We hire inspection equipment to harbours, fish farms and dive contractors through a large network of depots. We need a small tethered underwater vehicle with a camera and a gripper, supplied as a kit with its tether reel and hand controller. Hirers are often untrained, and units come back scraped and sandy.

1. Volume: 3,000 kits a year.
2. Water: 100 m deep, salt or fresh, from -10 to 60 °C.
3. Endurance: four hours of slow inspection on one charge. Crews fly with the kit, so the vehicle's battery must stay below 100 Wh.
4. Movement: ahead, sideways, up and down. It must hold any heading and attitude, including looking straight up or down. It should make 1 m/s ahead.
5. Gripper: lifts 1 kg, opens to at least 120 mm, and holds with 5 kgf between the jaws. It must not let go if power fails. It bears a pull of 100 N when a line snags.
6. Picture: 4K with a wide view, and at least 4,000 lumens of light.
7. Tether: 100 m on a hand-wound reel. People will haul the vehicle out by it, with snatches of up to three times its weight.
8. Controller: used with wet hands in spray. It holds the hirer's own phone, 130 to 175 mm long.
9. Size and mass: the vehicle with its gripper, less loose tether, fits a case bay of 700 x 380 x 220 mm. The whole kit weighs no more than 8.5 kg.
10. Service: depot staff change a damaged propeller with hand tools, without opening any sealed space. The gripper comes off for camera-only jobs.
11. The maker is a marine electronics firm with its own assembly hall and test tank. It has the usual suppliers of castings, sheet metal, machined parts, plastics, rubber, extrusions, printed parts, circuit boards, cable and surface finishing.

**Design reasoning**

**What depth, flight rules and rough hands demand**

At 100 m the water presses with 10 bar, or 1.0 MPa. A battery under 100 Wh, shared over four hours, leaves about 24 W on average. I take nine 18650 cells: 10.8 V x 9 Ah = 97.2 Wh. The vehicle comes to about 4.86 kg, so a threefold snatch is 3 x 4.86 x 9.81 = 143 N.

**Six thrusters for six motions**

Four thrusters cannot give sideways motion and roll as well as the rest. Eight would raise the full draw from 36 to 46 A, and the pack gives 40 A. Six are enough if they point the right way.

The middle pair lies along the hull and gives drive and turning. The front and rear pairs stand 27° from upright. The front pair leans inboard at the top and the rear pair outboard. If all four leaned the same way, sideways push and roll could hardly be separated.

One kilogram in the jaws, 135 mm ahead of the nose, sets the thrust. Moments about the rear pair give 9.81 x 459.5 / 192 = 23.5 N of lift at the front. That is 23.5 / (2 x cos 27°) = 13.2 N for each front thruster. A 60 mm propeller of 48 mm pitch is worked out to give 15 N for 0.086 N m at 4,000 rpm. The motor is rated at 0.09 N m, with 0.15 N m at peak.

**Motors that may flood**

Dry motors would need six rotating seals against 10 bar, in sandy water. I use potted outrunners that run flooded and are cooled by the water. A 4 mm stainless shaft turns in two stainless 684 bearings. Their life in salt and sand is to be tested; if short, polymer bearings must replace them. A collar on the shaft takes the clamping of propeller and rotor, so the balls don't.

Propellers, spinners, pod cones and guards are moulded in glass-filled PBT. The ducts are moulded in PC-ABS.

Between hub and duct lies a gap of 17 mm, and a finger is about 12 mm thick. A ring in the middle of the gap leaves 7 to 8 mm on either side. At the cone's end it is moulded onto the three struts. At the spinner's end it is a guard of its own, held in the duct's mouth by two screws. The water passes at about √(15 / (1,025 x 0.0025)) = 2.4 m/s. The rings and feet cover 600 mm², so they should cost each thruster about 0.5 x 1,025 x 2.4² x 0.8 x 0.0006 = 1.4 N.

**A small dry can in a wet hull**

A dry, flat-sided plastic hull loses at once. A wall spanning 100 mm, held to 20 MPa, needs 100 x √(0.5 x 1.0 / 20) = 16 mm. Instead, only small housings stay dry, for the electronics, camera, lamps and gripper drive.

The electronics sit in a turned 6061 tube, 88 mm outside with a 2 mm wall. Even an endless tube of that section buckles only at 69,000 / (4 x 0.89) x (2/43)³ = 1.95 MPa. The end collars raise that. Each cap has two O-rings and six M3 screws, and the tube is anodised against seawater.

The fairing floods. Its 2.5 mm PC-ABS shells part at mid-height, so each draws from a plain two-plate mould. Three sealed foam floats of 240 kg/m³ fill the gaps; the foam bears 5 MPa. Two stainless weights in wells of the belly come out for fresh water.

**A grip that holds without current**

The gripper hangs under the belly, tilted 10° up. Its tips come to 26 mm below the camera's axis: -50 + 140 x sin 10°. Two air-filled tubes beside it carry part of its weight.

A ball screw would waste less torque but would run back and need a brake. An M6 x 1 bronze screw has a lead angle of 3.4° against a friction angle near 8°, so it locks itself. The 10 mm stainless push rod is its own nut and leaves through two O-rings. Its 16.8 mm stroke opens the tips to 142 mm in 16.8 / (220/60) = 4.6 s.

Holding 49 N at the tips takes 49 x 97 / 9.4 = 506 N of rod pull when shut. Near full opening it takes 49 x 75 / 6.45 = 570 N. At about 0.53 N mm per newton the thread asks 0.30 N m. The gear motor gives 0.2 N m continuously and 0.43 N m briefly. Brief is enough, since the thread then holds. At the open end a polyurethane buffer takes the motor's run-on, so that the thread doesn't jam.

**Hauling by the tether**

The 4.5 mm tether has aramid strands rated at 100 kgf. A loop round the post of the tail wing takes the pull off the plug. Two M4 bolts carry it into the upper shell and eight screws into the lower, on average 143 / 8 = 18 N each and more at the tail.

The reel's drum is 150 mm between flanges. At a hand-wound fill of 65%, 100 m builds up to a radius of about 76 mm, under a 78 mm rim. The crank's radius is 58 mm, so lifting the vehicle's 48 N on a full drum asks 48 x 76 / 58 = 63 N at the knob. Hard hauling is done on the tether itself.

**A controller for any phone**

The case is ASA, which stands sunlight. Silicone boots close the sticks. Two ratcheted cheeks clamp phones from 118 to 198 mm, and ribbed rubber pads take up the last click.

**Leads, assembly and service**

Six thruster leads plug into M12 sockets in the rear cap, and the lamps into M8 sockets in the front cap. The front thrusters' leads run in a channel between the floats. Inside, the drive board, pack and control board stack on the rear cap, with the driver chips on a thermal pad against the metal.

The lower shell is filled first: two floats, pressure housing, canted thrusters, nose with lamps. The gripper follows on six screws and one plug. The upper shell, with wing and middle thrusters, closes the hull from above.

**Against the brief**

- Volume: not shown. The repeated plastic pieces are moulded, but the hours for 6 x 3,000 = 18,000 thrusters a year must be worked out.
- 100 m: to be tested on the complete vehicle. The main tube holds by calculation; the camera's plastic housing and window still need theirs. The bought sockets are rated at 30 bar, except the tether's, whose depth rating is still to be confirmed.
- Salt and fresh water: to be tested in a tank. I expect about 15 g of lift in the sea; in fresh water, with the weights out, the vehicle should be about 15 g too heavy.
- -10 to 60 °C: to be tested. The pack charges only from 0 to 45 °C, and firmware still to be written must lower the draw above 45 °C.
- Four hours: to be tested; the mean draw must stay at 24 W, less a share for cold and ageing yet to be worked out. The lamps alone take 27 W at full light, so they must be dimmed for most of the dive. With the draw held to 30 A, about 320 W, the pack lasts about 18 minutes.
- Under 100 Wh: met, 97.2 Wh.
- All motions and attitudes: met by the layout, as looking straight up asks only 48 x 0.002 = 0.1 N m; control is to be tested.
- 1 m/s: to be tested. Drag is near 0.5 x 1,025 x 0.8 x 0.035 = 14 N before the tether's share, against 2 x (15 - 1.4) = 27 N of standing thrust with the guards on. The thrust left at speed is still to be calculated.
- Lift of 1 kg: to be tested. It takes 13.2 N of the 15 - 1.4 = 13.6 N that the guards should leave each front thruster, before the effect of the hull on the flow. But lifting runs them astern: that thrust must be worked out, and the propeller changed if it falls short.
- Opening: met, 142 mm against 120.
- 5 kgf: to be tested. At the tips it takes brief motor torque, and pin and seal friction come on top.
- Hold without power: met, 3.4° of lead against about 8° of friction.
- 100 N pull: to be tested on the whole arm.
- Picture: met, 4K. The 166° lens sees about 96° across under water, through the flat window.
- Light: probably missed so far. The LEDs are rated at 2 x 2,400 lumens, of which their 1.5 A drivers give about nine tenths, or 4,320. Reflector and glass usually take more than the 320 to spare over 4,000, so stronger LEDs or drivers are needed; then what leaves the glass is to be tested.
- Tether: not shown, as the 2 mm left under the rim hang on a guessed fill. If 100 m spill over in a trial, the drum must grow.
- Snatch: the line bears 981 N against 143 N. The loop's sleeve and the wing's seat are to be tested.
- Phone: met, 118 to 198 mm for 130 to 175.
- Wet hands: the sticks' knobs are grooved and the wheels knurled; their grip is to be tried.
- Spray: missed so far, since water can enter at the seam. The lap of the case halves stops at the grips and the shoulders, so the way of a gasket round the whole case has to be worked out. So have the seals of the upper half's joints with the grip ends, and of the openings for wheels, switches and sockets. A spray test must follow before any release.
- Size: met, about 611 x 330 x 193 mm with the jaws at their furthest reach, in 700 x 380 x 220.
- Kit mass: met, 7.6 kg of 8.5, plus about 0.3 for ballast.
- Propeller change: one screw frees the spinner and two free the guard; the propeller then slips off, with no sealed space opened. The middle pair and its guards leave close past the shell, which is to be tried.
- Gripper off: missed so far. Six screws and one plug free it, but a bought M8 sealing cap, for 30 bar like the socket, must still join the kit. The vehicle then also needs about 310 g of ballast in the gripper's place, whose shape and centre of mass have to be worked out so that it floats level.

Three more weak spots stay open. The centre of buoyancy lies only about 2 mm above the centre of mass. That lets the vehicle hold any attitude cheaply, but it barely rights itself with the motors off; the buyer has yet to be asked if that will do. The guards spare an untrained hirer a cut finger, but they leave each front thruster at most 13.6 - 13.2 = 0.4 N to spare. Before release their loss of thrust must be tested, and so must a finger's push on each ring. The front and middle ducts stand proud and will take the side knocks, and the posts and thin webs that carry them have sharp roots. How large a radius each root can take without a sink mark has to be worked out. The moulds must round them so, and a blow to each kind of duct must then be tried. The model still lacks the controller's gasket and other seals, the ballast and the sealing cap for camera-only jobs, the stronger LEDs or drivers, and the rounded roots.

design.py (build123d, millimetres) builds the pieces and their assembly, and ends with product, the parts list, where each made piece names the folder of its shop programs. Its other words: bodies: what moves as one, the first standing still; joins: how the copies of a body hold; joints: a tree, each at 0 in the pose drawn; stops: copies that meet at the end of a range; loops: pins that close a linkage; couples: gears, screws, belts and cables; cables: drawn only; order: each copy with the way it comes from, and how far; show: about six seconds of the product at work; beside: lies by the product; bends: pressed aside as the other moves; limbs: a latch, tab or flap that bends as part of its piece; yearly: how many are made in a year; spec: the ratings, loads, sizes and flows of such a product; drives: what moves each axis; tools: tool points with their payload; balances: it walks, flies, swims or balances; harnesses: wires and cables with their ends, holds and runs, cut to length. Part 1 of 5:

FILE: design.py
"""Tethered six-thruster inspection ROV with gripper, tether reel and hand controller."""
import math
from bisect import bisect
from functools import cache
from itertools import accumulate

from build123d import *


SIDES = (1, -1)  # starboard, port
DRAFT, SHUT_OFF = 1, 3  # of walls, and of edges where the halves of a mould meet
GAP = 0.3  # seam between mouldings
PILOT_29, PILOT_22 = 2.3, 1.75  # holes for thread-forming screws
CLEAR_2, CLEAR_3, CLEAR_4, COUNTERBORE_3 = 2.5, 3.4, 4.5, 6
CORNER_R, ROOT_R = 1, 0.6  # inside corners of mouldings: between walls, and at the roots of ribs
SEAT_684 = 8.99 / 2  # M7: the bearings press in and out by hand
INSERT_D, INSERT_HOLE, INSERT_BOSS = 4, 7.5, 8.4  # heat-set inserts M3

# ---- Fairing. Hull frame: x aft from the nose, y to starboard, z up from the parting line.
# x, body half width and half height, shoulder half width and half height, half width and rise of the crown panel
HULL = [(2, 17, 12, 9, 6, 6, 0), (6, 32, 19, 22, 11, 11, 0), (14, 48, 27, 38, 16, 18, 0), (25, 62, 33.5, 60, 20, 25, 0),
        (35, 70, 38.5, 77, 23, 29, 0), (46, 77, 43, 93, 26, 32, 0), (56, 82, 46.5, 110, 29, 34, 0), (68, 87, 49.5, 122, 33, 36, 0.3),
        (84, 92, 52.5, 128, 38, 38, 1), (106, 97, 55.5, 131, 43, 40, 1.5), (132, 100, 57.5, 132, 46, 41, 1.8), (158, 101, 58, 128, 44, 41, 2),
        (181, 101, 58, 116, 38, 40, 2), (204, 101, 57, 98, 30, 39, 2), (230, 100, 55, 85, 25, 36, 1.6), (260, 98, 52, 80, 22, 33, 0.7),
        (290, 93, 47, 75, 20, 29, 0), (320, 83, 40, 66, 16, 24, 0), (345, 70, 32.5, 52, 13, 20, 0), (362, 55, 25, 40, 10, 16, 0),
        (373, 39, 18, 26, 7, 11, 0), (379, 22, 11, 12, 4, 6, 0), (381, 10, 5.5, 3, 1, 3, 0)]
BODY_FULL, SHOULDER_FULL, BLEND = 2.1, 2.8, 6  # superellipse powers, and the fillet between the two
CREASE = 3.5  # width of the chamfer beside the crown panel
WALL = 2.5
LIP, LIP_INSET, REBATE_INSET = 2, 1.35, 1.15  # half lap between the shells
SEAM = [(74, -140), (57, -92), (42, -45), (38, 0), (42, 45), (57, 92), (74, 140)]  # bezel to shells, in plan
RIM_AT, RIM_SWEEP, RIM_LAND = (62, 105), 20, [(1, 21), (10, 15), (10, -15, 18), (1, -21), (25, -21), (25, 21)]  # at the shoulders the bezel's rim ends in a land, square to the seam
TAIL_X, TAIL_BOSS_D, SOCKET_D, SOCKET_NUT = 383, 28, 16, 3
TAIL_WALL, SOCKET_FLANGE, SOCKET_FLATS, SOCKET_KEY = 3, (22, 5), 18, 3  # two ribs in each shell key the flats of the flange; the nut outside clamps both shells
VENT_X, VENT_PITCH = 274, (7.6, 9.2)
VENT_ROWS = [(2.5, 4, 4, 2.5), (2.5, 4, 4, 2.5), (2, 3.5, 3.5, 2), (0, 2, 2, 0)]
SHELL_SCREWS = [(x, s * y) for x, y in ((86, 116), (190, 94), (268, 84), (361, 27)) for s in SIDES]
SHELL_FLOOR = 2.5  # under the screw heads
GUSSET = 13  # braces each pillar of a duct
CRADLE_X, CRADLE_HALF = {1: (97, 235), -1: (97, 201, 235)}, {1: 20, -1: 28}  # ribs that carry the pressure tube, and the gripper below it
DRAINS = [(x, y) for x in (282, 292, 302) for y in (-12, 12)]
PORT_AT, PORT_FACE, PORT_WALL = (318, 0), -42.5, 3  # accessory socket in the belly
TRIM_WELLS, TRIM_FLOOR, TRIM_D = [(158, s * 58) for s in SIDES], -32, 24  # the weights come out for fresh water
TRIM_WEIGHT = [(CLEAR_3 / 2, 0), (TRIM_D / 2 - 0.5, 0), (TRIM_D / 2, 0.5), (TRIM_D / 2, 13.5), (TRIM_D / 2 - 0.5, 14), (3.25, 14), (3.25, 3), (CLEAR_3 / 2, 3)]
WINDOW_MOUTH, WINDOW_THROAT, THROAT_X = (66, 30), (54, 25), 18.5
BEZEL_SCREWS, BEZEL_TONGUE_Z = [(70, s * 58) for s in SIDES], -9
BEZEL_TAB = [(45, 36.4), (39.5, 37.6)]  # end and height of the tab under the upper shell's edge, and of its root
FLOAT_DENSITY, TUBE_BED = 240, 192  # kg/m3, and the length of the pressure housing's bed
FLOAT_LAMP = [(79.5, 67.5), (79.5, 79), (82, 80), (82, 109), (99, 110), (111, 96)]
FLOAT_WAIST = [(153, 95), (165, 109), (168, 119), (183, 109), (183.5, 87.5), (197, 87.5)]
FLOAT_PLAN = {1: [(100, 22), (75, 22), (73, 41), (50, 41), (52, 67), *FLOAT_LAMP, *FLOAT_WAIST, (197, 76), (206, 76), (206, 60), (268, 60), (286, 53), (286, 22), (232, 22)],
              -1: [(103, 30), (80, 30), (75.5, 50), (75.5, 66.5), *FLOAT_LAMP, (115, 94), (115, 77), (123, 77), (123, 61), (141, 61), (141, 77), (149, 77), (149, 93), *FLOAT_WAIST,
                   (198, 107), (260, 107), (261, 77), (275, 77), (276, 84), (287, 84), (288, 62), (297, 48), (306, 42), (306, 21), (261, 21), (261, 30), (229, 30)]}  # starboard halves; with the gripper it hangs level in fresh water, about 15 g too heavy
FLOAT_POCKETS = {1: [((118, 90), 6.5, 80, 44), ((87, 91), 9.5, 16, 15), ((66, 47), 26, 48, 20), ((284, 28), 21.5, 52, 19)],
                 -1: [((132, 81), 7.5, 42, 44), ((87, 91), 5.5, 16, 15), ((284, 28), 21.5, 52, 19)]}  # middle, depth and size of the rooms for leads, a duct's tongue, glands and plugs
NOSE_FLOAT, NOSE_POCKET = [(32.5, 49), (48, 67), (65.5, 67), (65.5, 53), (73.5, 51), (73.5, 42), (65.5, 42), (65.5, 24), (63.5, 19)], ((54, 62), 0.5 - BEZEL_TONGUE_Z, 58, 21)
NOSE_CHEEK = (49, 39.4), 18.5, 31.5, 22  # it rises on both sides of the camera, under the plugs of the lamps
FLOAT_Z, LEAD_GAP = 0.2, 2.3  # the leads run in a channel between the floats
LEAD_CHANNEL = [(70, 45), (96, 45), (118, 62), (160, 62), (195, 52), (310, 50), (310, 61), (200, 61), (180, 68), (160, 76), (150, 100), (70, 100)]

# ---- Wing. y, half chord, half thickness
WING = [(0, 14.5, 6.5), (14, 14.1, 6.4), (28, 13, 6), (42, 10.5, 5), (51, 7.2, 3.8), (55, 4, 2.3), (56.5, 1.2, 0.8)]
WING_AT, WING_LEAN = (349, 0, 61), 35
POST_LENGTH, SEAT_SLOPE = 30.5, 17
SLEEVE_AT, SLEEVE_WAY, SLEEVE_LENGTH, SLEEVE_BORES = (362, -7, 38), (1, -0.2, -0.2), 20, [(s * 3.3, 0) for s in SIDES]  # closes the tether's loop round the post
WING_BOLT_Y, WING_FLOOR, WING_BOLT_FACE = 4.6, 3.6, 5.5

# ---- Thrusters. Thruster frame: z along the shaft toward the pointed cone, x toward the hull.
CANT, MID_CLOCK = 27, 35
FRONT_AT, MID_AT, REAR_AT = (132, 126, 11), (227, 112, 47.5), (324, 88, -16)
DUCT_R, DUCT_RIM_R, DUCT_MOUTH_R, DUCT_THROAT_R, DUCT_HALF = 35, 33.9, 32, 31.2, 20
STRUT_R, STRUT_CLOCK, STRUT_Z, LUG_Z = 29.2, 16, 17, 8
LEAD_Z, LEAD_SLOT = 11, 5.6
GUARD_ANGLES, GUARD_Z, GUARD_SEAT_R = (135, 225), 4 - DUCT_HALF, 34  # two screws hold the propeller's guard in the duct's mouth; their heads sit on flats
TONGUE, TONGUE_PITCH, TONGUE_REACH, TONGUE_TAIL, MID_SCREW_Y = 3, 24, 13, 16, 67
TONGUE_RIB_Y, TONGUE_RIB = 6, [(TONGUE_TAIL + 3, -2), (-8, -16), (-24, -16), (-24, -2)]
EAR_OUT, EAR_PITCH, EAR_W, EAR_RIB, PYLON_DRAFT, WEB = 20, 50, 13, 6, 0.55, 1.4  # a middle duct's outer screws stand before and behind its notch
POD_R, POD_HALF = 15, 49
HUB_Z, HUB_WEB, HUB_BORE, HUB_CORNER_R = (-17, 6), (-13, -11), 13.5, 0.8
BLADE = [(11, 15, 35), (19, 19, 22), (25, 20, 17), (29.6, 11, 14.5)]  # radius, chord, pitch angle: 60 across, pitch 48; 15 N for 0.086 N m at 4000 rpm
BLADE_Z, BLADE_THICK, BLADES = -8, 2.2, 3
DOG_R, BASE_SCREW_R = 8.5, 9.2
BEARING_Z, SHAFT_Z, CLIP_Z = (-7, 15), (-36, 21), 19.05
SHAFT_R = 3.99 / 2  # g5: it slips through both bearings, which are pressed in by their outer rings alone
SHAFT_COLLAR_R, SHAFT_COLLAR_Z = 2.45, (-9, BEARING_Z[0] - 0.1)  # the spinner's screw clamps propeller and rotor against it, clear of the bearings
SHAFT_FLAT, SHAFT_FLAT_LENGTH, ROTOR_HUB_R, ROTOR_SCREW_Z = 1.65, 5, 5, -15.5
STATOR_Z = (-5, 9)  # between a circlip and a shoulder
MOTOR_BASE = [(4.8, -7), (5.7, -7), (5.98, -6.8), (5.98, STATOR_Z[0] - 1.1), (5.75, STATOR_Z[0] - 1.1), (5.75, STATOR_Z[0]), (5.98, STATOR_Z[0]), (5.98, STATOR_Z[1]), (6.8, STATOR_Z[1]),
              (6.8, 14), (14.6, 14), (POD_R, 14.4), (POD_R, STRUT_Z), (12.9, STRUT_Z), (12.9, 18.6), (12.5, 19),
              (4.8, 19), (SEAT_684, 18.7), (SEAT_684, 15), (3.6, 15), (3.6, -3), (SEAT_684, -3), (SEAT_684, -6.7)]  # seats for two 684 bearings
PROP_SHAFT = [(1, SHAFT_Z[0]), (1.7, SHAFT_Z[0]), (SHAFT_R, SHAFT_Z[0] + 0.3), (SHAFT_R, SHAFT_COLLAR_Z[0]), *[(SHAFT_COLLAR_R, z) for z in SHAFT_COLLAR_Z], (SHAFT_R, SHAFT_COLLAR_Z[1]),
              (SHAFT_R, CLIP_Z), (1.6, CLIP_Z), (1.6, CLIP_Z + 0.65), (SHAFT_R, CLIP_Z + 0.65),
              (SHAFT_R, SHAFT_Z[1] - 0.3), (1.7, SHAFT_Z[1]), (0, SHAFT_Z[1]), (0, SHAFT_Z[0] + 7.5), (0.8, SHAFT_Z[0] + 7.5), (0.8, SHAFT_Z[0] + 6), (1, SHAFT_Z[0] + 6)]  # groove for DIN 6799 3.2

# ---- Pressure housing, along the hull's x. A cap's z points out of the tube.
TUBE_X, TUBE_R, TUBE_BORE_R, SEAL_R, CAP_R, COLLAR = (82, 250), 44, 42, 42.5, 48, 13  # the wall buckles at 95 bar
TUBE_LENGTH = TUBE_X[1] - TUBE_X[0]
CAP_FLANGE, CAP_SPIGOT, CAP_SCREW_R, GROOVE_R, CAP_GROOVES, GROOVE_W = 8, 12, 45.25, 40.9, (-9.4, -4.7), 2.7  # O-rings of 2, squeezed 20%
KEEL_X = TUBE_X[1] + CAP_FLANGE / 2
GLAND_R, STACK_R, FRONT_PORTS = 30, 36, [(-12, 31), (12, 31), (-12, -31), (12, -31)]
GLAND_THREAD, GLAND_HEIGHT, CABLE_D = 8, 11, 4  # lamp sockets and penetrators M8 x 1
PLUG_NUT, PLUG_ARM_Z, PLUG_ARM, LAMP_PLUG_DIP = 5.5, 20.5, 26, 15  # an angled M8 plug, from the face that its socket sits on
POWER_THREAD, POWER_HEX, POWER_MOUTH, POWER_PLUG = (16, 10), 18, 3, (18, 9, 46)  # M12 power: the socket's body M16 x 1, and the plug across, in the socket and out of it
WELL_R, WELL_D, TAIL_NOTCH_R, TAIL_NOTCH_W = 32, 12, 35, 5.5  # tails rise through wells in the cap and notches in the board's edge, and plug in on top
TUBE_END = [(TUBE_BORE_R, COLLAR + 0.5), (SEAL_R, COLLAR), (SEAL_R, 1.2), (SEAL_R + 0.45, 0), (CAP_R - 0.3, 0), (CAP_R, 0.3), (CAP_R, COLLAR), (TUBE_R, COLLAR)]
PRESSURE_TUBE = TUBE_END + [(r, TUBE_LENGTH - z) for r, z in TUBE_END[::-1]]
SPIGOT_R = SEAL_R - 0.07
CAP_OUTSIDE = [(SPIGOT_R - 0.5, -CAP_SPIGOT), (SPIGOT_R, 1 - CAP_SPIGOT),
               *[p for z in CAP_GROOVES for p in ((SPIGOT_R, z), (GROOVE_R, z), (GROOVE_R, z + GROOVE_W), (SPIGOT_R, z + GROOVE_W))],
               (SPIGOT_R, 0), (CAP_R, 0), (CAP_R, CAP_FLANGE - 0.3), (CAP_R - 0.3, CAP_FLANGE)]
LEAD_ROOM, PIN_WELL_R, PIN_WELL_Z = 2.2, 15, 2  # a thermal pad of 2.5 lies under the drivers; the pins of the board's plugs stand in the wells
INSULATOR, LAND_R = 0.5, 33  # the film between the drive board and the cap's land
PAD_FLOOR = LEAD_ROOM - INSULATOR - CAP_SPIGOT
REAR_CAP = [(0, PIN_WELL_Z), (PIN_WELL_R, PIN_WELL_Z), (PIN_WELL_R, PAD_FLOOR), (LAND_R, PAD_FLOOR), (LAND_R, -CAP_SPIGOT), *CAP_OUTSIDE, (0, CAP_FLANGE)]
FRONT_CAP = [(7, 2), (27, 2), (27, -2.5), (38, -2.5), (38, -CAP_SPIGOT), *CAP_OUTSIDE, (7, CAP_FLANGE)]
BOARD, BOARD_R, NOTCH_ANGLES, NOTCH_R, NOTCH_D = 1.6, 40, (-24, 24), 38, 13
SPACERS, CRADLE_FLOOR, LONG_STUD = (45, 70, 8), 2, 8  # under the pack, fingers reach its plug from the side and draw it
BATTERY_W, BATTERY_LENGTH, CELL_PITCH = 56, 68, 18.5  # nine 18650 cells, 3S3P
BATTERY_Z = BOARD + SPACERS[0] + CRADLE_FLOOR
CONTROL_Z = BATTERY_Z + SPACERS[1] + CRADLE_FLOOR + SPACERS[2]
CAMERA_LENGTH, CAMERA_FLANGE, CAMERA_BORE, CAMERA_WALL = 48, 5, (46, 23, 11), 4
CAMERA_SEAL, WINDOW, WINDOW_THICK, FRAME_FLANGE = (52, 29, 14), (59, 34, 13), 5, 2.1
FRAME_LIFT = 0.2  # the frame bears on the glass alone, and holds it down on its seat
CAMERA_SCREWS = [(a * 37, b * 9) for a in SIDES for b in SIDES]
FRAME_SCREWS = [(a * 15, b * 21.2) for a in (-1, 0, 1) for b in SIDES]
CAMERA_POSTS, CAMERA_W = [(s * 15, 0) for s in SIDES], 21
COMPASS_BOARD, COMPASS_PAD, COMPASS_Z = (24, 15), (18, 15, 1), 20  # on the camera's side, 80 ahead of the pack

# ---- Lamps. Lamp frame: z aft from the front face.
LAMP_X, LAMP_Y, LAMP_Z, LAMP_EYE, LAMP_FLANGE, LAMP_SCREW_R, LAMP_LENGTH = 55, 91, 2, 33, (18, 21), 19.4, 26
LAMP_SCREWS = [(s * LAMP_Y + way * LAMP_SCREW_R, LAMP_Z) for s in SIDES for way in SIDES]
LAMP_BODY = [(14, 0), (15.8, 0), (16.2, 0.4), (16.2, LAMP_FLANGE[0]), (22, LAMP_FLANGE[0]), (22, LAMP_FLANGE[1]), (10, LAMP_FLANGE[1]), (10, LAMP_LENGTH - 0.5),
             (9.5, LAMP_LENGTH), (4, LAMP_LENGTH), (4, 16), (10.5, 16), (10.5, 8), (13.5, 8), (13.5, 7.3), (14.5, 7.3), (14.5, 5.3), (13.5, 5.3), (13.5, 4.5), (14, 4.5)]  # O-ring of 1.5 round the glass, squeezed 20%
LENS_RING = [(11, 0), (13.4, 0), (14, 0.6), (14, 4), (10.7, 4), (10.7, 0.3)]  # M28 x 1

# ---- Gripper. Gripper frame: z forward from the front of the bright collar, y to starboard, x up.
GRIP_AT, GRIP_TILT = (-36, 0, -50), 10
YOKE_SEAT, MOUNT_Z, MOUNT_PLATE, MOUNT_Y = -56.5, -61, 3.5, 20.5  # faces of the hull's bosses; a key reaches the screws between the tubes
MOUNT_SCREWS = [(x, s * MOUNT_Y, z) for x, z in zip(CRADLE_X[-1], (YOKE_SEAT, MOUNT_Z, MOUNT_Z)) for s in SIDES]
ARM_R, ARM_BORE_R, ARM_Z, ARM_SCREW_IN, END_CAP = 17, 15, (-222, -20), 4, 4
CUP_FLOOR = ARM_Z[0] - END_CAP  # all three tubes stop on it
BUOY_R, BUOY_WALL, BUOY_Y, BUOY_Z = 11, 0.8, 35, (CUP_FLOOR + 3.5, 7)
BRACKET_Z, BRACKET_END, YOKE_Z, YOKE_END, RING_WALL = (CUP_FLOOR - WALL, -193), -274, (-129, -117), -138, 3
BRACKET_RIB_Y, BRACKET_RIB = 12.5, [(BRACKET_Z[1], 10, 2), (-240, 12, 1.5), (BRACKET_END, 31, 1.1)]  # z, lower edge, half thickness
MOTOR_Z, THRUST_Z, MOTOR_SCREW_R = -83.5, -64, 11
HEAD_R, HEAD_SHOULDER, HEAD_LENGTH, HEAD_SCREW_R, FORK_GAP = 16, 20, 30, 11, 10.6
JAW_THICK, SLIT, PLATE, PIN_D, LINK_W = 12, 4.3, 4, 4, 9
JAW_PIN, JAW_EAR, HEAD_PIN, ROD_PIN_Z = (7, 41), (17, -2), (11.5, 25.5), 24
ROD_Z, ROD_SOCKET_Z, ROD_THREAD, TONGUE_Z = (-58, 31), 19, 26.5, 33.5
JAW_OPEN, SCREW_LEAD, SCREW_TIP = 51, 1, -33.5  # the jaws' tips part by 140
LINK = math.dist((JAW_PIN[0] + JAW_EAR[0], JAW_PIN[1] + JAW_EAR[1]), HEAD_PIN)
EAR_OPEN = Vector(JAW_EAR).rotate(Axis.Z, -JAW_OPEN)
STROKE = round(HEAD_PIN[1] + math.sqrt(LINK ** 2 - (JAW_PIN[0] + EAR_OPEN.X - HEAD_PIN[0]) ** 2) - EAR_OPEN.Y - JAW_PIN[1], 1)
CARRIER_NOSE, STOP_WASHER = -29, (10.2, 14, 1)  # the rod's stop ring meets the washer when the jaws are open
BUFFER_D, BUFFER_WALL, BUFFER_LENGTH, BUFFER_SEAT_R = 14, 1.5, 6, 7.2  # behind the washer; it takes the motor's run-on, so the thread can't jam
BUFFER_Z = CARRIER_NOSE + STOP_WASHER[2]
COLLAR_FACE, STOP_Z = BUFFER_Z + BUFFER_LENGTH, CARRIER_NOSE - STROKE
JAW = [(-5, -2), (-2, -5), (17, -6.6), (21.5, -4), (21.5, 1), (18.5, 8), (20, 25), (20, 42), (18.5, 56), (15, 69), (9.5, 80), (2, 89), (-7, 95.5), (-17, 99),
       (-17.8, 97), (-10, 89), (-6.8, 80), (-6.8, 12)]
JAW_HOLES, JAW_TIP = [((6.3, 20), 19.5), ((6.5, 42), 19.5), ((4.5, 62.5), 16.5), ((1.5, 79), 5)], (72.5, 0.8)
JAW_CORES = [(15.6, 31), (-2.6, 31), (14.4, 53.5), (-2.9, 52.5), (15.3, 11), (-2.8, 11)]  # keep the walls even
ARM_SEAL_R, ARM_MOUTH_R, ARM_GROOVE_R, ARM_PLAY = 15.25, 15.75, 14.05, 0.05  # the O-rings pass the screw holes free, in the wider mouth, and are squeezed 20% behind it
ARM_MOUTH, ARM_SPIGOT, ARM_SEALS, ROD_SEALS, ROD_BORE_R, BUSH_R, BUSH_Z = 6.2, 16, (8.5, 12), (-8, -15), 5.15, 6, (-4, 16)
ARM_TUBE_END = [(ARM_BORE_R, ARM_SPIGOT + 1), (ARM_SEAL_R, ARM_SPIGOT + 0.5), (ARM_SEAL_R, ARM_MOUTH + 1.5), (ARM_MOUTH_R, ARM_MOUTH), (ARM_MOUTH_R, 0.6), (ARM_MOUTH_R + 0.3, 0), (ARM_R, 0)]
ARM_TUBE = [(r, ARM_Z[0] + z) for r, z in ARM_TUBE_END] + [(r, ARM_Z[1] - z) for r, z in ARM_TUBE_END[::-1]]
ARM_NECK_R, ARM_SPIGOT_R = ARM_MOUTH_R - ARM_PLAY, ARM_SEAL_R - ARM_PLAY
ARM_PLUG = [(ARM_NECK_R, 0), (ARM_NECK_R, ARM_MOUTH), (ARM_SPIGOT_R, ARM_MOUTH + 0.8),
            *[p for z in ARM_SEALS for p in ((ARM_SPIGOT_R, z), (ARM_GROOVE_R, z), (ARM_GROOVE_R, z + 2), (ARM_SPIGOT_R, z + 2))], (ARM_SPIGOT_R, ARM_SPIGOT - 1), (ARM_SPIGOT_R - 0.5, ARM_SPIGOT)]
GRIP_COLLAR = [(8, -36), *[(r, ARM_Z[1] - z) for r, z in ARM_PLUG[::-1]], (17.5, ARM_Z[1]), (17.5, -0.6), (16.9, 0), (BUSH_R + 0.3, 0), (BUSH_R, -0.5), (BUSH_R, BUSH_Z[0]), (ROD_BORE_R, BUSH_Z[0]),
               *[p for z in ROD_SEALS for p in ((ROD_BORE_R, z + 2), (6.22, z + 2), (6.22, z), (ROD_BORE_R, z))], (ROD_BORE_R, COLLAR_FACE), (BUFFER_SEAT_R, COLLAR_FACE),
               (BUFFER_SEAT_R, -26), (7.5, -26), (7.5, -28), (8, -28)]
GRIP_PLUG = [(4, -END_CAP), (ARM_R - 1, -END_CAP), (ARM_R, 1 - END_CAP), (ARM_R, 0), *ARM_PLUG, (3.5, ARM_SPIGOT), (3.5, 6), (4, 6)]
MOTOR_CARRIER = [(8.05, MOTOR_Z), (14.3, MOTOR_Z), (14.8, MOTOR_Z + 0.5), (14.8, -36), (7.2, -36), (7.2, -34), (8, -34), (8, CARRIER_NOSE - 0.7), (7.3, CARRIER_NOSE), (5.75, CARRIER_NOSE),
                 (5.75, THRUST_Z + 5), (7.03, THRUST_Z + 5), (7.03, THRUST_Z + 3), (7.2, THRUST_Z + 2.3), (7.2, MOTOR_Z + 2.3), (8.05, MOTOR_Z + 2.3)]  # seat for an SF6-14M thrust bearing
LEAD_SCREW = [(3, -80.4), (6.1, -80.4), (6.4, -80.1), (6.4, THRUST_Z), (2.99, THRUST_Z), (2.99, -59), (2.3, -59), (2.3, -57), (2.99, -57),
              (2.99, SCREW_TIP - 0.7), (2.3, SCREW_TIP), (0, SCREW_TIP), (0, -66.4), (2.9, -66.4), (2.9, -67), (3, -67)]  # M6, self-locking; the bronze stays behind the seals
PUSH_ROD = [(3, ROD_Z[0]), (4.5, ROD_Z[0]), (5, ROD_Z[0] + 0.5), (5, STOP_Z - 0.8), (4.5, STOP_Z - 0.8), (4.5, STOP_Z), (5, STOP_Z), (5, ROD_PIN_Z - 4), (4.65, ROD_PIN_Z - 2.5), (4.65, ROD_Z[1]),
            (3.5, ROD_Z[1]), (3.5, ROD_SOCKET_Z - 0.5), (3.4, ROD_SOCKET_Z - 0.5), (3.4, ROD_SOCKET_Z - 1.2), (0, ROD_SOCKET_Z - 1.2),
            (0, ROD_Z[0] + ROD_THREAD + 3), (2.5, ROD_Z[0] + ROD_THREAD + 3), (2.5, ROD_Z[0] + ROD_THREAD), (3, ROD_Z[0] + ROD_THREAD)]  # its neck takes the pin hole through the seals untouched
CROSSHEAD = [(0, ROD_SOCKET_Z), (3, ROD_SOCKET_Z), (3.46, ROD_SOCKET_Z + 0.5), (3.46, ROD_Z[1]), (5, ROD_Z[1]), (5, 35.5), (9, 37), (11, 39), (11, 43), (9, 45), (0, 45)]
GRIP_HEAD = [(BUSH_R + 0.3, 0), (HEAD_R - 0.4, 0), (HEAD_R, 0.4), (HEAD_R, HEAD_LENGTH - 1), (HEAD_R - 1, HEAD_LENGTH), (5.25, HEAD_LENGTH),
             (5.25, BUSH_Z[1] + 0.2), (BUSH_R + 0.02, BUSH_Z[1] + 0.2), (BUSH_R + 0.02, 0.5)]  # the rod's bush pilots it on the collar
SET_SCREW_Z = -73
COLLAR_TAP, COLLAR_DRILL = 5.7, 6.5  # the thread runs two pitches past the tube screws' tips, and the holes stay blind

# ---- Reel. Reel frame: z along the drum toward the crank, y up.
REEL_AT, REEL_TURN, REEL_AXIS, DUST_CAP_AT = (311, -695), 44, 94, (38, -712)
REEL_CORNERS, REEL_BULGE, BULGE_R, KNEE_R, FRAME_EDGE = [((0, 113), 90), ((-110.5, -79.2), 210), ((110.5, -79.2), -30)], (76, 44), 70, 20, 3
BAR_W, BAR_DEEP, BAR_HALF, BAR_SCREWS = 34, 12, 68, [(-7.5, s * 8) for s in SIDES]
BAR_RIBS, BAR_RIB_PITCH = 11, 10
FRAME_Z, SKIRT_Z, JOURNAL_R, DISC_R, DISC_DEEP, RELIEF = 92, 78, 15, 76, 9, 42
DRUM_R, DRUM_HALF, FLANGE_R, COIL_R, TETHER_D = 25, 75, 78, 69, 4.5  # 100 m, wound by hand to a fill of 65%, build up to a radius of 75.6
DRUM_TAPER, TAIL_Z, TAIL_END, STOPPER = 1.45, 17 - DRUM_HALF, 10, (11, 9)  # the tether's inner end, and the stopper that anchors it in the core
GUIDES, GUIDE_D, CRANK_R, CRANK_ANGLE, CRANK_FLOOR = [(s * 49, 66) for s in SIDES], 5, 58, 117, 4.2
GUIDE_THREAD, GUIDE_STUD, GUIDE_NECK_R, GUIDE_NECK = 4, 4.3, 1.45, 1.1  # the dome nuts tighten on the rod's shoulders, flush with the frames, so the drum keeps its end play
GUIDE_END = [(GUIDE_D / 2, 0), (GUIDE_NECK_R, 0), (GUIDE_NECK_R, GUIDE_NECK), (GUIDE_THREAD / 2, GUIDE_NECK),
             (GUIDE_THREAD / 2, GUIDE_STUD - 0.4), (GUIDE_THREAD / 2 - 0.4, GUIDE_STUD), (0, GUIDE_STUD)]  # for DIN 1587 M4
GUIDE_ROD = [(r, -FRAME_Z - z) for r, z in GUIDE_END[::-1]] + [(r, FRAME_Z + z) for r, z in GUIDE_END]
CRANK_SCREW_R, CROWN, CROWN_R, CROWN_KEYS, CROWN_KEY = 7, 5.3, 12.4, 6, 2  # the drum ends in a slotted crown, which centres the crank's hub and takes its ribs
KNOB_R, KNOB_TOP, SPINDLE_STEP, SPINDLE_TOP, FORK_HALF = 9.5, 32.5, 8, 27, 9  # from the hinge of the folding handle
SPINDLE = [(0, -4.2), (2.7, -4.2), (4.3, -2.5), (5, 0), (5, SPINDLE_STEP), (4, SPINDLE_STEP), (4, SPINDLE_TOP - 0.4), (3.6, SPINDLE_TOP),
           (2, SPINDLE_TOP), (2, SPINDLE_TOP - 8.5), (1.65, SPINDLE_TOP - 8.5), (1.65, SPINDLE_TOP - 11), (0, SPINDLE_TOP - 11)]

# ---- Hand controller. Its frame: z up from the parting line, y away from the pilot, zero between the sticks.
PAD_AT, PAD_TURN, PAD_TOP, PAD_BOTTOM, PAD_WALL, PAD_ROUND = (-260, -771), 13, 22, 26, 2.4, 15
PAD_LIP, LAP_END = 1.5, -66  # half lap between the halves; it ends where the grips lean in too far for it
PAD_PLAN = [(0, 57), (32, 57), (60, 54), (78, 38), (85, 2), (86, -40), (81, -80), (75, -104), (69, -124), (52, -136), (36, -124), (31, -104), (28, -82), (24, -63), (13, -54), (0, -53)]
PAD_HEEL, PAD_TILT = 44.3, 3.1
GRIP_ROOT, GRIP_END, GRIP_SLANT, GRIP_TAPER = -52, -98, 25, {1: 0.8, -1: 0.3}
GRIP_CAP, GRIP_SPIGOT, FLAP_AT, FLAP_D, FLAP_THICK, FLAP_TAIL, FLAP_LIFT = 1.6, 1.4, (55, -6.5), 22, 1.4, (0, -8.3), 4.7
STICKS, STICK_PIVOT, STICK_SWING, BOOT_R = [(s * 42, 0) for s in SIDES], 8, 20, 20
KEYS = [(0, -8), (-8.5, -24), (8.5, -24)]
PANEL = [(48, -25.5), (44, 26, -26.2), (-44, 26, -320), (-48, -25.5, -26.2), (0, -34, -140)]  # seam round sticks and keys
PAD_SCREWS = [(s * x, y) for x, y in ((33, 35.5), (54, -46)) for s in SIDES]
PAD_BOARD, PAD_BOARD_Z, PAD_BOARD_SCREWS = (124, 60), -4, [(s * x, y) for x, y in ((22, -25), (50, 24)) for s in SIDES]
SHOULDER_AT, SHOULDER_TURN, SHOULDER_D, SHOULDER_LEAN, SWITCH_AT = (55, 53), 18, 36, 2, (6, 9)
WHEEL_CASE, WHEEL_Y = (21.6, 17, 7), -7.1  # behind the shoulder's face
USB_X, SOCKET_Z = 21, (-14, -3.2)  # the sockets' bodies lie between the wall and a rib
WHEEL_SWING = 35
STALK_W, STALK_EYE, STALK_FOOT_HOLES, HOLDER_HINGE, LANYARD_EYE = 10, 4, (8, 17), (29, 63), (12.5, 28.5)
STALK = [(25, 54, 6), (32.5, 42.5, 4), (19.5, 31.5, 6), (12, 35, 6), (2.5, 29, 0), (2.5, PAD_TOP, 0), (21, PAD_TOP, 0), (42, 42, 7), (33, 56, 6),
         *[(HOLDER_HINGE[0] + s * STALK_EYE, HOLDER_HINGE[1], 0) for s in SIDES]]  # y, z, blend
KNUCKLE_W, KNUCKLE_PITCH, KNUCKLE_DEEP = 1.8, 4.1, 6  # three knuckles; the slots end that far under the bolt
HOLDER, HOLDER_PIVOT, HOLDER_EAR, HOLDER_LEAN, HOLDER_TILT, HOLDER_JAW_X = (116, 60, 9), (-40, 4), 7.5, 1, (-96, 98), 88
CHEEK_ARMS, CHEEK_ARM, CHEEK_PEG_X = {1: [(0, 26)], -1: [(s * 20, 9) for s in SIDES]}, 3, 32  # y and width of each arm
CHEEK_JAW_Y, LEDGE_X, LEDGE_Z = 21, 37, 24
CHEEK_BLOCKS = {1: [(0, 40, 10), *[(s * CHEEK_JAW_Y, 20, 20) for s in SIDES]], -1: [(0, 62, 20)]}  # y, length and height; the right cheek is notched for the phone's plug
CHEEK_RACK_Y, ARM_LIFT = {1: 7, -1: -20}, 0.2  # a cheek's stop peg lies opposite its rack; the play under the rails
RATCHET_PITCH, RATCHET_DEEP, PAWL_X, PAWL_W, PAWL_TEETH, PAWL_LIFT = 1.25, 0.7, (33, 54), 6, 3, 4
GRIP_PAD = [(-5, 0), (5, 0), (4.8, 6), (3.6, 6), (2.8, 1.5), *[(x + dx, z) for x in (0.5, -3.5) for dx, z in ((1, 1.5), (0.6, 3.8), (-0.6, 3.8), (-1, 1.5))], (-5, 1.5)]  # two ribs take up a click; the lip stands over the phone
CHEEK_TRAVEL = {1: (-26, 18), -1: (-19, 18)}  # the clamp takes 118 to 198
CHEEK_BAR, CHEEK_STEP, CHEEK_SCREW = (78, 4), 8.2, (81.3, 0, 6.5)  # the left jaw's step is screwed to the bar that joins its arms
STUD_W, STUD_PITCH, STUDS = 2, 3.5, (31, 15)
BOOT_WALL, BOOT_NECK, FOLD_R, FOLD_PITCH, FOLDS, FOLD_FLOOR = 0.6, 3.5, 3.5, 4, 4, -4.5  # the wall, and the depth of the folds
STICK_KNOB = [(1.5, 0), (2.6, 0), (3.5, 2), *[p for z in (4, 7, 10) for p in ((3.5, z), (3, z), (3, z + 1), (3.5, z + 1))], (3.5, 13.2), (2.7, 14), (0, 14), (0, 8), (1.25, 8), (1.25, 6), (1.5, 6)]
KNOB_NOTCHES, KNOB_NOTCH, KNOB_NOTCH_Z = 4, 1, 13  # cuts across the top leave a crown of eight teeth

HEEL, REST_Z = 28.6, 30.8


# ================================================================ shared features
def sin(a):
    return math.sin(math.radians(a))


def cos(a):
    return math.cos(math.radians(a))


def tan(a):
    return math.tan(math.radians(a))


def ring(r, count, start=0):
    return [(r * cos(start + 360 * k / count), r * sin(start + 360 * k / count)) for k in range(count)]


def outline(points, plane=Plane.XY):
    """A closed sketch through points; a third number is the radius of the arc that ends there (positive: clockwise)."""
    with BuildSketch(plane, mode=Mode.PRIVATE) as sketch:
        with BuildLine():
            for a, b in zip(points, [*points[1:], points[0]]):
                RadiusArc(a[:2], b[:2], b[2]) if len(b) > 2 else Line(a[:2], b)
        make_face()
    return sketch.sketch


def turned(profile):
    """A profile of (radius, z), revolved about Z."""
    with BuildPart(mode=Mode.PRIVATE) as body:
        revolve(outline(profile, Plane.XZ), Axis.Z)
    return body.part


def prism(points, start, end, plane=Plane.XY, taper=0):
    """An outline extruded from start to end; with a taper its straight sides lean in by that angle."""
    with BuildPart(mode=Mode.PRIVATE) as body:
        if taper:
            loft([outline(points, plane.offset(start)), outline(inset_by(points, abs(end - start) * tan(taper)), plane.offset(end))], ruled=True)
        else:
            extrude(outline(points, plane.offset(min(start, end))), abs(end - start), dir=plane.z_dir)
    return body.part


def inset_by(points, depth):
    """The corners of a polygon whose sides lie that much further in."""
    corners = [Vector(p) for p in points]
    turn = math.copysign(1, sum(a.cross(b).Z for a, b in zip(corners, corners[1:] + corners[:1])))
    normals = [Vector(0, 0, turn).cross(b - a).normalized() for a, b in zip(corners, corners[1:] + corners[:1])]
    return [tuple(p + (m + n) * (depth / (1 + m.dot(n))))[:2] for p, m, n in zip(corners, normals[-1:] + normals, normals)]


def post(at, tip, root, d, draft=DRAFT):
    """A drafted boss or core pin along Z, d across at its tip."""
    return Solid.make_cone(d / 2, d / 2 + abs(root - tip) * tan(draft), abs(root - tip), Plane((*at, tip), z_dir=(0, 0, root - tip)))


def rod(at, z0, z1, d):
    return Solid.make_cylinder(d / 2, abs(z1 - z0), Plane((*at, min(z0, z1))))


def slab(x0, x1, y0, y1, z0, z1):
    return Solid.make_box(abs(x1 - x0), abs(y1 - y0), abs(z1 - z0), Plane((min(x0, x1), min(y0, y1), min(z0, z1))))


def pad(at, tip, root, w, h, r=0, draft=DRAFT):
    """A drafted rectangular rib, pad or pocket along Z, w x h at its tip."""
    with BuildPart(mode=Mode.PRIVATE) as body:
        for z, grow in ((tip, 0), (root, abs(root - tip) * tan(draft))):
            with BuildSketch(Plane((*at, z))):
                RectangleRounded(w + 2 * grow, h + 2 * grow, r + grow) if r else Rectangle(w + 2 * grow, h + 2 * grow)
        loft(ruled=True)
    return body.part


def inside_corners(body, longer=0):
    """The edges along which two faces meet in a sharp hollow."""
    normals, corners = {}, ShapeList()
    for face in body.faces():
        for edge in face.edges().filter_by(lambda edge: edge.length > longer):
            normal = face.normal_at(edge @ 0.5)
            if normals.setdefault(edge, normal).cross(normal).dot(edge % 0.5) > 0.5:
                corners.append(edge)
    return corners


def blunt(core, radius=CORNER_R, end=-1):
    """A pocket along Z with the edges of its upper (-1) or lower (0) end rounded."""
    return core.fillet(radius, core.faces().sort_by(Axis.Z)[end].edges())


ALONG_X = Plane.YZ.location  # lays a feature's Z along the hull: its x, y are the hull's y, z
FLIP = Rot(180, 0, 0)
UP, DOWN = (0, 0, 1), (0, 0, -1)
PITCH = {2: 0.4, 3: 0.5, 4: 0.7, 5: 0.8, 6: 1, 8: 1, 16: 1}


def drilled(at, along, d, depth):
    return {"at": list(at), "along": list(along), "d": d, "depth": depth}


def tapped(at, along, size, depth):
    return {**drilled(at, along, size - PITCH[size], depth + 3 * PITCH[size]), "tap": size, "tap_depth": depth, "pitch": PITCH[size]}


def bores(holes):
    """What drill and tap take out; threads are drawn at the major diameter."""
    out = []
    for hole in holes:
        r, depth = hole["d"] / 2, hole["depth"]
        mouth = [(hole["tap"] / 2, 0), (hole["tap"] / 2, hole["tap_depth"]), (r, hole["tap_depth"])] if "tap" in hole else [(r, 0)]
        out.append(Plane(hole["at"], z_dir=hole["along"]).location * turned([(0, 0), *mouth, (r, depth), (0, depth + r / tan(59))]))
    return out


def turned_and_drilled(profile, holes):
    with BuildPart() as piece:
        revolve(outline(profile, Plane.XZ), Axis.Z)
        add(bores(holes), mode=Mode.SUBTRACT)
    return piece.part


def hexagon(af, z0, z1):
    return prism(ring(af / 2 / cos(30), 6), z0, z1)


# ================================================================ fairing
def thruster_place(kind, side):
    (x, y, z), axis, inboard = {"front": (FRONT_AT, (0, -side * sin(CANT), cos(CANT)), (0, -side * cos(CANT), -sin(CANT))),
                                "middle": (MID_AT, (1, 0, 0), (0, -side * cos(MID_CLOCK), -sin(MID_CLOCK))),
                                "rear": (REAR_AT, (0, side * sin(CANT), cos(CANT)), (0, -side * cos(CANT), sin(CANT)))}[kind]
    return Plane((x, side * y, z), x_dir=inboard, z_dir=axis).location


def tongue_place(kind):
    """The top of a duct's mounting tongue, between its screws, in the starboard thruster's frame. It lies level in the hull."""
    place = thruster_place(kind, 1)
    root = (place * Pos(DUCT_R, 0, 0)).position
    at = (root.X, MID_SCREW_Y, LIP + GAP + TONGUE) if kind == "middle" else (root.X, root.Y - TONGUE_REACH, root.Z + TONGUE / 2)
    return place.inverse() * Plane(at, x_dir=(0, -1, 0), z_dir=(0, 0, 1)).location


KINDS = ("front", "middle", "rear")
THRUSTERS = [(kind, side) for kind in KINDS for side in SIDES]
TONGUE_SCREWS = {kind: [(0, s * TONGUE_PITCH / 2) for s in SIDES] + ([(-EAR_OUT, s * EAR_PITCH / 2) for s in SIDES] if kind == "middle" else [(TONGUE_TAIL, 0)]) for kind in KINDS}
SCREWS_OF = {(kind, side): [(p.X, side * p.Y, p.Z) for at in TONGUE_SCREWS[kind] for p in [(thruster_place(kind, 1) * tongue_place(kind) * Pos(at)).position]] for kind, side in THRUSTERS}
DUCT_SCREWS = [at for screws in SCREWS_OF.values() for at in screws]
MID_SCREWS = SCREWS_OF["middle", 1] + SCREWS_OF["middle", -1]  # these go up into the upper shell
WING_POST = Rot(0, WING_LEAN, 0) * Pos(0, 0, -POST_LENGTH)  # the foot of the post, in the wing's frame
WING_SEAT = Pos(WING_POST.position) * Rot(0, SEAT_SLOPE, 0)


def quarter(row):
    """Points of one quarter section, from the parting line up to the crown."""
    x, body_w, body_h, wing_w, wing_h, panel, _ = row
    fine = []
    for k in range(361):
        c, s = abs(cos(k / 4)), sin(k / 4)
        a, b = (((c / w) ** n + (s / h) ** n) ** (-1 / n) for w, h, n in ((body_w, body_h, BODY_FULL), (wing_w, wing_h, SHOULDER_FULL)))
        r = max(a, b) + max(BLEND - abs(a - b), 0) ** 2 / (4 * BLEND)
        fine.append(Vector(x, r * c * (1 - r * s * tan(2 * DRAFT) / max(body_w, wing_w)), r * s))
    run = [0, *accumulate((b - a).length for a, b in zip(fine, fine[1:]))]
    edge = run[-1] - panel
    spots = [(edge - min(CREASE, panel / 4)) * k / 12 for k in range(13)] + [edge, edge + panel / 2]
    return [fine[i] + (fine[i + 1] - fine[i]) * ((s - run[i]) / (run[i + 1] - run[i])) for s in spots for i in [bisect(run, s) - 1]] + [Vector(x, 0, body_h)]


def heading(line, k):
    """The direction of a line of points at its point k."""
    if k in (0, len(line) - 1):
        return line[max(k, 1)] - line[max(k, 1) - 1]
    back, ahead = line[k] - line[k - 1], line[k + 1] - line[k]
    return back * (ahead.length / back.length) + ahead * (back.length / ahead.length)


@cache
def arches(inset):
    """The upper half of each section, starboard to port, on the skin or that far inside it."""
    grid = [q + [Vector(p.X, -p.Y, p.Z) for p in q[-2::-1]] for q in map(quarter, HULL)]
    if not inset:
        return [[p + Vector(0, 0, row[6] * (13 <= j <= 17)) for j, p in enumerate(arch)] for row, arch in zip(HULL, grid)]
    inner = [[p - heading(arch, j).cross(heading([a[j] for a in grid], i)).normalized() * inset for j, p in enumerate(arch)] for i, arch in enumerate(grid)]
    ends = {0: HULL[0][0] + inset, len(HULL) - 1: HULL[-1][0] - inset}
    return [[Vector(ends.get(i, p.X), p.Y, p.Z * (0 < j < 30)) for j, p in enumerate(arch)] for i, arch in enumerate(inner)]


def curve(points):
    return Edge.make_spline(points, parameters=list(range(len(points))))


@cache
def hull(side, inset=0):
    """The hull above (1) or below (-1) the parting line, or whole (0). With an inset it is the room inside, which reaches past the parting."""
    wires = []
    for arch in arches(inset):
        edges = []
        for way in (side,) if side else SIDES:
            p = [Vector(q.X, q.Y, way * q.Z) for q in arch]
            edges += [curve(p[:13]), Edge.make_line(p[12], p[13]), curve(p[13:18]), Edge.make_line(p[17], p[18]), curve(p[18:])]
        past = Vector(0, 0, -2 * LIP * side)
        back = [] if not side else [arch[-1], arch[-1] + past, arch[0] + past, arch[0]] if inset else [arch[-1], arch[0]]
        wires.append(Wire(edges + [Edge.make_line(a, b) for a, b in zip(back, back[1:])]))
    return Solid.make_loft(wires)


def hull_plan(inset, z0, z1):
    """The plan of the parting line, that far inside the skin."""
    floor = hull(1, inset).faces().sort_by(Axis.Z)[0]
    return Solid.extrude(Pos(0, 0, 2 * LIP + z0) * Face(floor.outer_wire()), (0, 0, z1 - z0))


def ahead_of_seam(side, shift, start=-4):
    """All that lies before the bezel's seam, above (1) or below (-1) the parting line."""
    lean = Vector(tan(SHUT_OFF), 0, side)
    with BuildPart(mode=Mode.PRIVATE) as nose:
        with BuildSketch(Plane(Vector(shift, 0, 0) + lean * start)):
            with BuildLine():
                Spline(*SEAM)
                Polyline(SEAM[-1], (-20, SEAM[-1][1]), (-20, SEAM[0][1]), SEAM[0])
            make_face()
        extrude(amount=75, dir=lean)
    return nose.part


def bay(r, z0, z1):
    """Room for a duct or its jet, open away from the hull, in the thruster's frame."""
    return prism([(-60, -r - 2), (0, -r), (r, 0, -r), (0, r, -r), (-60, r + 2)], z0, z1)


def scoops(side, r, start):
    """The scoops that lead water to the canted ducts: over the front pair, and under the rear pair."""
    return [thruster_place("front" if side > 0 else "rear", s) * bay(r, side * start, side * 90) for s in SIDES]


def duct_bays(side):
    """Where the ducts stand in a shell."""
    covered, crossing = ("front", "rear")[::side]
    rim = bay(DUCT_R + GAP, 0, side * (DUCT_HALF + GAP)).faces().sort_by(Axis.Z)[-(side > 0)]
    return ([Solid.extrude(thruster_place(covered, s) * rim, (0, 0, -side * 70)) for s in SIDES]
            + [thruster_place(crossing, s) * bay(DUCT_R + GAP, -70, 70) for s in SIDES])


def tail_boss(side):
    return (ALONG_X * post((0, 0), TAIL_X, TAIL_X - 16, TAIL_BOSS_D, 6)) & slab(300, 400, -30, 30, 0, side * 30)


def socket_keys(side):
    """The ribs on both sides of the tether socket's flange."""
    return [pad((TAIL_X - TAIL_WALL - SOCKET_FLANGE[1] / 2, s * (SOCKET_FLATS + SOCKET_KEY + 0.3) / 2), 0, side * 20, SOCKET_FLANGE[1] + 1, SOCKET_KEY, draft=0.55) for s in SIDES]

def tail_bore():
    face = TAIL_X - TAIL_WALL
    return ALONG_X * turned([(0, TAIL_X - 22), (11.5, TAIL_X - 22), (11.5, face), (SOCKET_D / 2 + 0.1, face + 0.1), (SOCKET_D / 2 + 0.1, TAIL_X + 2), (0, TAIL_X + 2)])


def cradles(side):
    tube = ALONG_X * rod((0, 0), 0, TAIL_X, 2 * TUBE_R + 0.1)
    return [pad((x, 0), side * 36, side * 62, 1.6, 2 * CRADLE_HALF[side], draft=0.6) - tube for x in CRADLE_X[side]]


def pylon_taper(x):
    """How far the faces of a middle duct's tongue have drawn in at the hull's x."""
    return abs(x - MID_AT[0]) * tan(PYLON_DRAFT)


def pylon_posts():
    """Four posts carry each middle duct. Webs tie the inner pair to each other and to the crown, and the outer pair to the side."""
    top = LIP + GAP + TONGUE
    return [*[post((x, y), z + 0.02 - pylon_taper(x), 50, 6, 0.55) for x, y, z in MID_SCREWS],
            *[pad((MID_AT[0], s * MID_SCREW_Y), top + 1, 50, TONGUE_PITCH, WEB, draft=0.55) for s in SIDES],
            *[pad((MID_AT[0] + end * TONGUE_PITCH / 2, s * MID_SCREW_Y), top + 1.5, 50, WEB, GUSSET - 1, draft=0.55) for s in SIDES for end in SIDES],
            *[pad((MID_AT[0] + end * EAR_PITCH / 2, s * (MID_SCREW_Y + EAR_OUT + 4)), top + EAR_RIB + 0.5, 50, WEB, 2 * GUSSET, draft=0.55) for s in SIDES for end in SIDES]]


def upper_shell_outside():
    with BuildPart(mode=Mode.PRIVATE) as shell:
        add(hull(1))
        add(tail_boss(1))
        add([ahead_of_seam(1, GAP / 2), *scoops(1, DUCT_MOUTH_R, DUCT_HALF - 1), Pos(WING_AT) * WING_SEAT * slab(-30, 30, -30, 30, 0, 9)], mode=Mode.SUBTRACT)
    return shell.part


def upper_shell_windows():
    """The notches for the middle ducts, and the vents."""
    return [*[pad((MID_AT[0], s * MID_AT[1]), -1, 60, 2 * (DUCT_HALF + GAP), 2 * (DUCT_R + GAP), 1, 0.6) for s in SIDES],
            *[post((VENT_X + i * VENT_PITCH[0], (j - 1.5) * VENT_PITCH[1]), 40, 54, d) for i, row in enumerate(VENT_ROWS) for j, d in enumerate(row) if d]]


def upper_shell_inside():
    with BuildPart(mode=Mode.PRIVATE) as room:
        add(hull(1, WALL))
        bolt_seat = Pos(WING_AT) * WING_POST * pad((0, 0), -WING_BOLT_FACE, 3, 10, 20, 4, WING_LEAN + 3)
        add([*scoops(1, DUCT_MOUTH_R + WALL, DUCT_HALF - 2), bolt_seat, *[post(at, 0, 40, 6) for at in SHELL_SCREWS]], mode=Mode.SUBTRACT)
        fillet(room.edges(Select.NEW), ROOT_R)
        add([*cradles(1), *pylon_posts()], mode=Mode.SUBTRACT)
        add(hull_plan(REBATE_INSET, -1, LIP + GAP) - [post(at, 0, 40, 6) for at in SHELL_SCREWS])
        add([tail_bore(), *duct_bays(1), *[post(at, 14, -1, PILOT_29 - 0.15, 0.55) for at in SHELL_SCREWS],
             *[post((x, y), z + 13, z - 1, PILOT_29 - 0.15, 0.55) for x, y, z in MID_SCREWS]])
        add(socket_keys(1), mode=Mode.SUBTRACT)
    return room.part


def wing_bolt_holes(z0, z1):
    return [WING_POST * rod((0, s * WING_BOLT_Y), z0, z1, CLEAR_4) for s in SIDES]


def make_upper_shell():
    with BuildPart() as shell:
        add(upper_shell_outside())
        add(upper_shell_windows(), mode=Mode.SUBTRACT)
        add(upper_shell_inside(), mode=Mode.SUBTRACT)
        add([Pos(WING_AT) * hole for hole in wing_bolt_holes(-8, 4)], mode=Mode.SUBTRACT)
    return shell.part


def pillars():
    """x, y and top of the lower shell's pillars, which carry the ducts and the bezel."""
    return [(x, y, z - TONGUE) for x, y, z in DUCT_SCREWS if (x, y, z) not in MID_SCREWS] + [(x, y, BEZEL_TONGUE_Z) for x, y in BEZEL_SCREWS]


def gusset(x, y, top):
    """It points outboard; beside a rear duct it points inboard, and stops short of the plugs."""
    reach = GUSSET if x < MID_AT[0] or round(x) == REAR_AT[0] else 3.5 - GUSSET
    return pad((x, math.copysign(abs(y) + reach / 2, y)), top - 1, -62, 1.4, abs(reach), draft=0.6)


def insert_hole(x, y, z):
    return post((x, y), z + INSERT_HOLE, z - 1, INSERT_D - 0.1, 0.55)


def lower_shell_outside():
    with BuildPart(mode=Mode.PRIVATE) as shell:
        add(hull(-1))
        add(hull_plan(LIP_INSET, -0.5, LIP) - pad((TAIL_X, 0), -1, LIP + 1, 20, SOCKET_FLATS + 2 * SOCKET_KEY + 1.2))
        add([tail_boss(-1), post(PORT_AT, PORT_FACE, -34, 19, 3), *[post((x, y), z, -50, INSERT_BOSS, 3) for x, y, z in MOUNT_SCREWS]])
        add([ahead_of_seam(-1, GAP / 2), *scoops(-1, DUCT_MOUTH_R, DUCT_HALF - 1)], mode=Mode.SUBTRACT)
        add([*[post(at, -SHELL_FLOOR, -45, 6.4) + rod(at, -4, 3, CLEAR_3) for at in SHELL_SCREWS],
             *[insert_hole(*at) for at in MOUNT_SCREWS], *[blunt(post(at, TRIM_FLOOR, -62, TRIM_D + 0.6), ROOT_R) + insert_hole(*at, TRIM_FLOOR) for at in TRIM_WELLS],
             post((KEEL_X, 0), -CAP_R - SHELL_FLOOR, -60, 8.4) + rod((KEEL_X, 0), -58, -CAP_R + 1, CLEAR_4),
             post(PORT_AT, PORT_FACE + PORT_WALL + 1, PORT_FACE - 1, 8.2)], mode=Mode.SUBTRACT)
    return shell.part


def lower_shell_windows():
    """The drains, and the bores of the pillars."""
    return [*[post(at, -36, -54, 5) for at in DRAINS],
            *[post((x, y), top - 10, -62, 3.6, 0.6) + post((x, y), top + 2, top - 11, PILOT_29 - 0.1, 0.55) for x, y, top in pillars()]]


def trim_wells(grow):
    return [post(at, TRIM_FLOOR + WALL + grow, -62, TRIM_D + 2 * (WALL + grow)) + post(at, TRIM_FLOOR + INSERT_HOLE + 2 + grow, TRIM_FLOOR, INSERT_BOSS + 2 * grow) for at in TRIM_WELLS]


def lower_shell_inside():
    with BuildPart(mode=Mode.PRIVATE) as room:
        add(hull(-1, WALL))
        add([*trim_wells(0), *[post(at, 0, -45, 10) for at in SHELL_SCREWS]], mode=Mode.SUBTRACT)
        fillet(room.edges(Select.NEW), ROOT_R)
        add([*scoops(-1, DUCT_MOUTH_R + WALL, DUCT_HALF - 2), *cradles(-1), post((KEEL_X, 0), -CAP_R, -60, 13), *[post((x, y), top, -62, 6.6, 0.6) for x, y, top in pillars()],
             *[gusset(x, y, top) for x, y, top in pillars() if (x, y) not in BEZEL_SCREWS],
             *[post((x, y), z + INSERT_HOLE + WALL, -62, INSERT_BOSS) for x, y, z in MOUNT_SCREWS]], mode=Mode.SUBTRACT)
        add([tail_bore(), post(PORT_AT, PORT_FACE + PORT_WALL, -30, 14), *duct_bays(-1)])
        add(socket_keys(-1), mode=Mode.SUBTRACT)
    return room.part


def make_lower_shell():
    with BuildPart() as shell:
        add(lower_shell_outside())
        add(lower_shell_windows(), mode=Mode.SUBTRACT)
        add(lower_shell_inside(), mode=Mode.SUBTRACT)
    return shell.part


def window_funnel(grow):
    with BuildPart(mode=Mode.PRIVATE) as funnel:
        for x, (w, h) in ((-1, WINDOW_MOUTH), (THROAT_X + (not grow), WINDOW_THROAT)):
            with BuildSketch(Plane.YZ.offset(x)):
                RectangleRounded(w + 2 * grow, h + 2 * grow, 6 + grow)
        loft(ruled=True)
    return funnel.part


def bezel_outside():
    with BuildPart(mode=Mode.PRIVATE) as nose:
        add(hull(0))
        add([window_funnel(0), *[ALONG_X * Pos(s * LAMP_Y, LAMP_Z) * turned([(0, 20), (LAMP_EYE / 2 + 3.3, 20), (LAMP_EYE / 2, LAMP_X + 3), (LAMP_EYE / 2 - 0.5, LAMP_X + 10), (0, LAMP_X + 10)])
                                 for s in SIDES]], mode=Mode.SUBTRACT)
    return nose.part


def bezel_inside():
    hoods = [ALONG_X * post((s * LAMP_Y, LAMP_Z), LAMP_X + 2, 20, LAMP_EYE + 4, 5) for s in SIDES]
    with BuildPart(mode=Mode.PRIVATE) as room:
        add(hull(0, WALL))
        add(window_funnel(2), mode=Mode.SUBTRACT)
        fillet(room.edges(Select.NEW), ROOT_R)
        add(hoods, mode=Mode.SUBTRACT)
        add(slab(0, 400, -139, 139, -69, 69) - [ahead_of_seam(side, -GAP / 2) for side in SIDES])
        with Locations(Pos(), FLIP):
            add(Pos(RIM_AT) * Rot(0, 0, -RIM_SWEEP) * prism(RIM_LAND, -3, 3, Plane.YZ))
        add([hood & ALONG_X * pad((0, 0), LAMP_X + 3, 42, 2 * LAMP_Y - 14, 60) for hood in hoods], mode=Mode.SUBTRACT)  # inboard they run on to the lamps
        add([*[ALONG_X * post(at, LAMP_X + LAMP_FLANGE[0], 20, 5.4, 0.6) for at in LAMP_SCREWS], *[ALONG_X * pad((0, z), x, 25, 8 + k, 2.4, draft=0.55) for k, (x, z) in enumerate(BEZEL_TAB)],
             *[ALONG_X * pad((y, BEZEL_TONGUE_Z + TONGUE / 2), x + 5, 12, 12, TONGUE - 0.1, draft=0.55) for x, y in BEZEL_SCREWS]], mode=Mode.SUBTRACT)
        add([ALONG_X * post(at, LAMP_X + LAMP_FLANGE[0] - 9, LAMP_X + LAMP_FLANGE[0] + 1, PILOT_29 - 0.1, 0.55) for at in LAMP_SCREWS])
    return room.part


def make_nose_bezel():
    with BuildPart() as bezel:
        add(bezel_outside())
        add(bezel_inside(), mode=Mode.SUBTRACT)
        add([rod(at, BEZEL_TONGUE_Z - 1, BEZEL_TONGUE_Z + TONGUE + 1, CLEAR_3) for at in BEZEL_SCREWS], mode=Mode.SUBTRACT)
    return bezel.part


def float_outside(side, half):
    """Rigid closed-cell PU foam of subsea grade, sold for 150 m: it bears 5 MPa, five times the pressure at 100 m."""
    with BuildPart(mode=Mode.PRIVATE) as block:
        add(hull(side, WALL + 0.05))
        add(prism(half + [(x, -y) for x, y in half[::-1]], side * FLOAT_Z, side * 62, taper=DRAFT), mode=Mode.INTERSECT)
        add(scoops(side, DUCT_R + 1, 0) if side > 0 else [*trim_wells(0.5), pad((CRADLE_X[-1][1], 0), -30, -62, 9.4, 2 * CRADLE_HALF[-1] + 2, 1)], mode=Mode.SUBTRACT)
    return block.part


def tube_bed(side):
    front, back, wide, snug = TUBE_X[0] + COLLAR + 1, TUBE_X[1] - COLLAR - 1, CAP_R + 0.5, TUBE_R + 0.4
    bed = ALONG_X * turned([(0, 0), (wide, 0), (wide, front), (snug, front + 1), (snug, back - 1), (wide, back), (wide, TAIL_X), (0, TAIL_X)])
    return bed & pad((sum(TUBE_X) / 2, 0), side * (wide + 1), -side, TUBE_BED, 3 * wide, draft=SHUT_OFF)
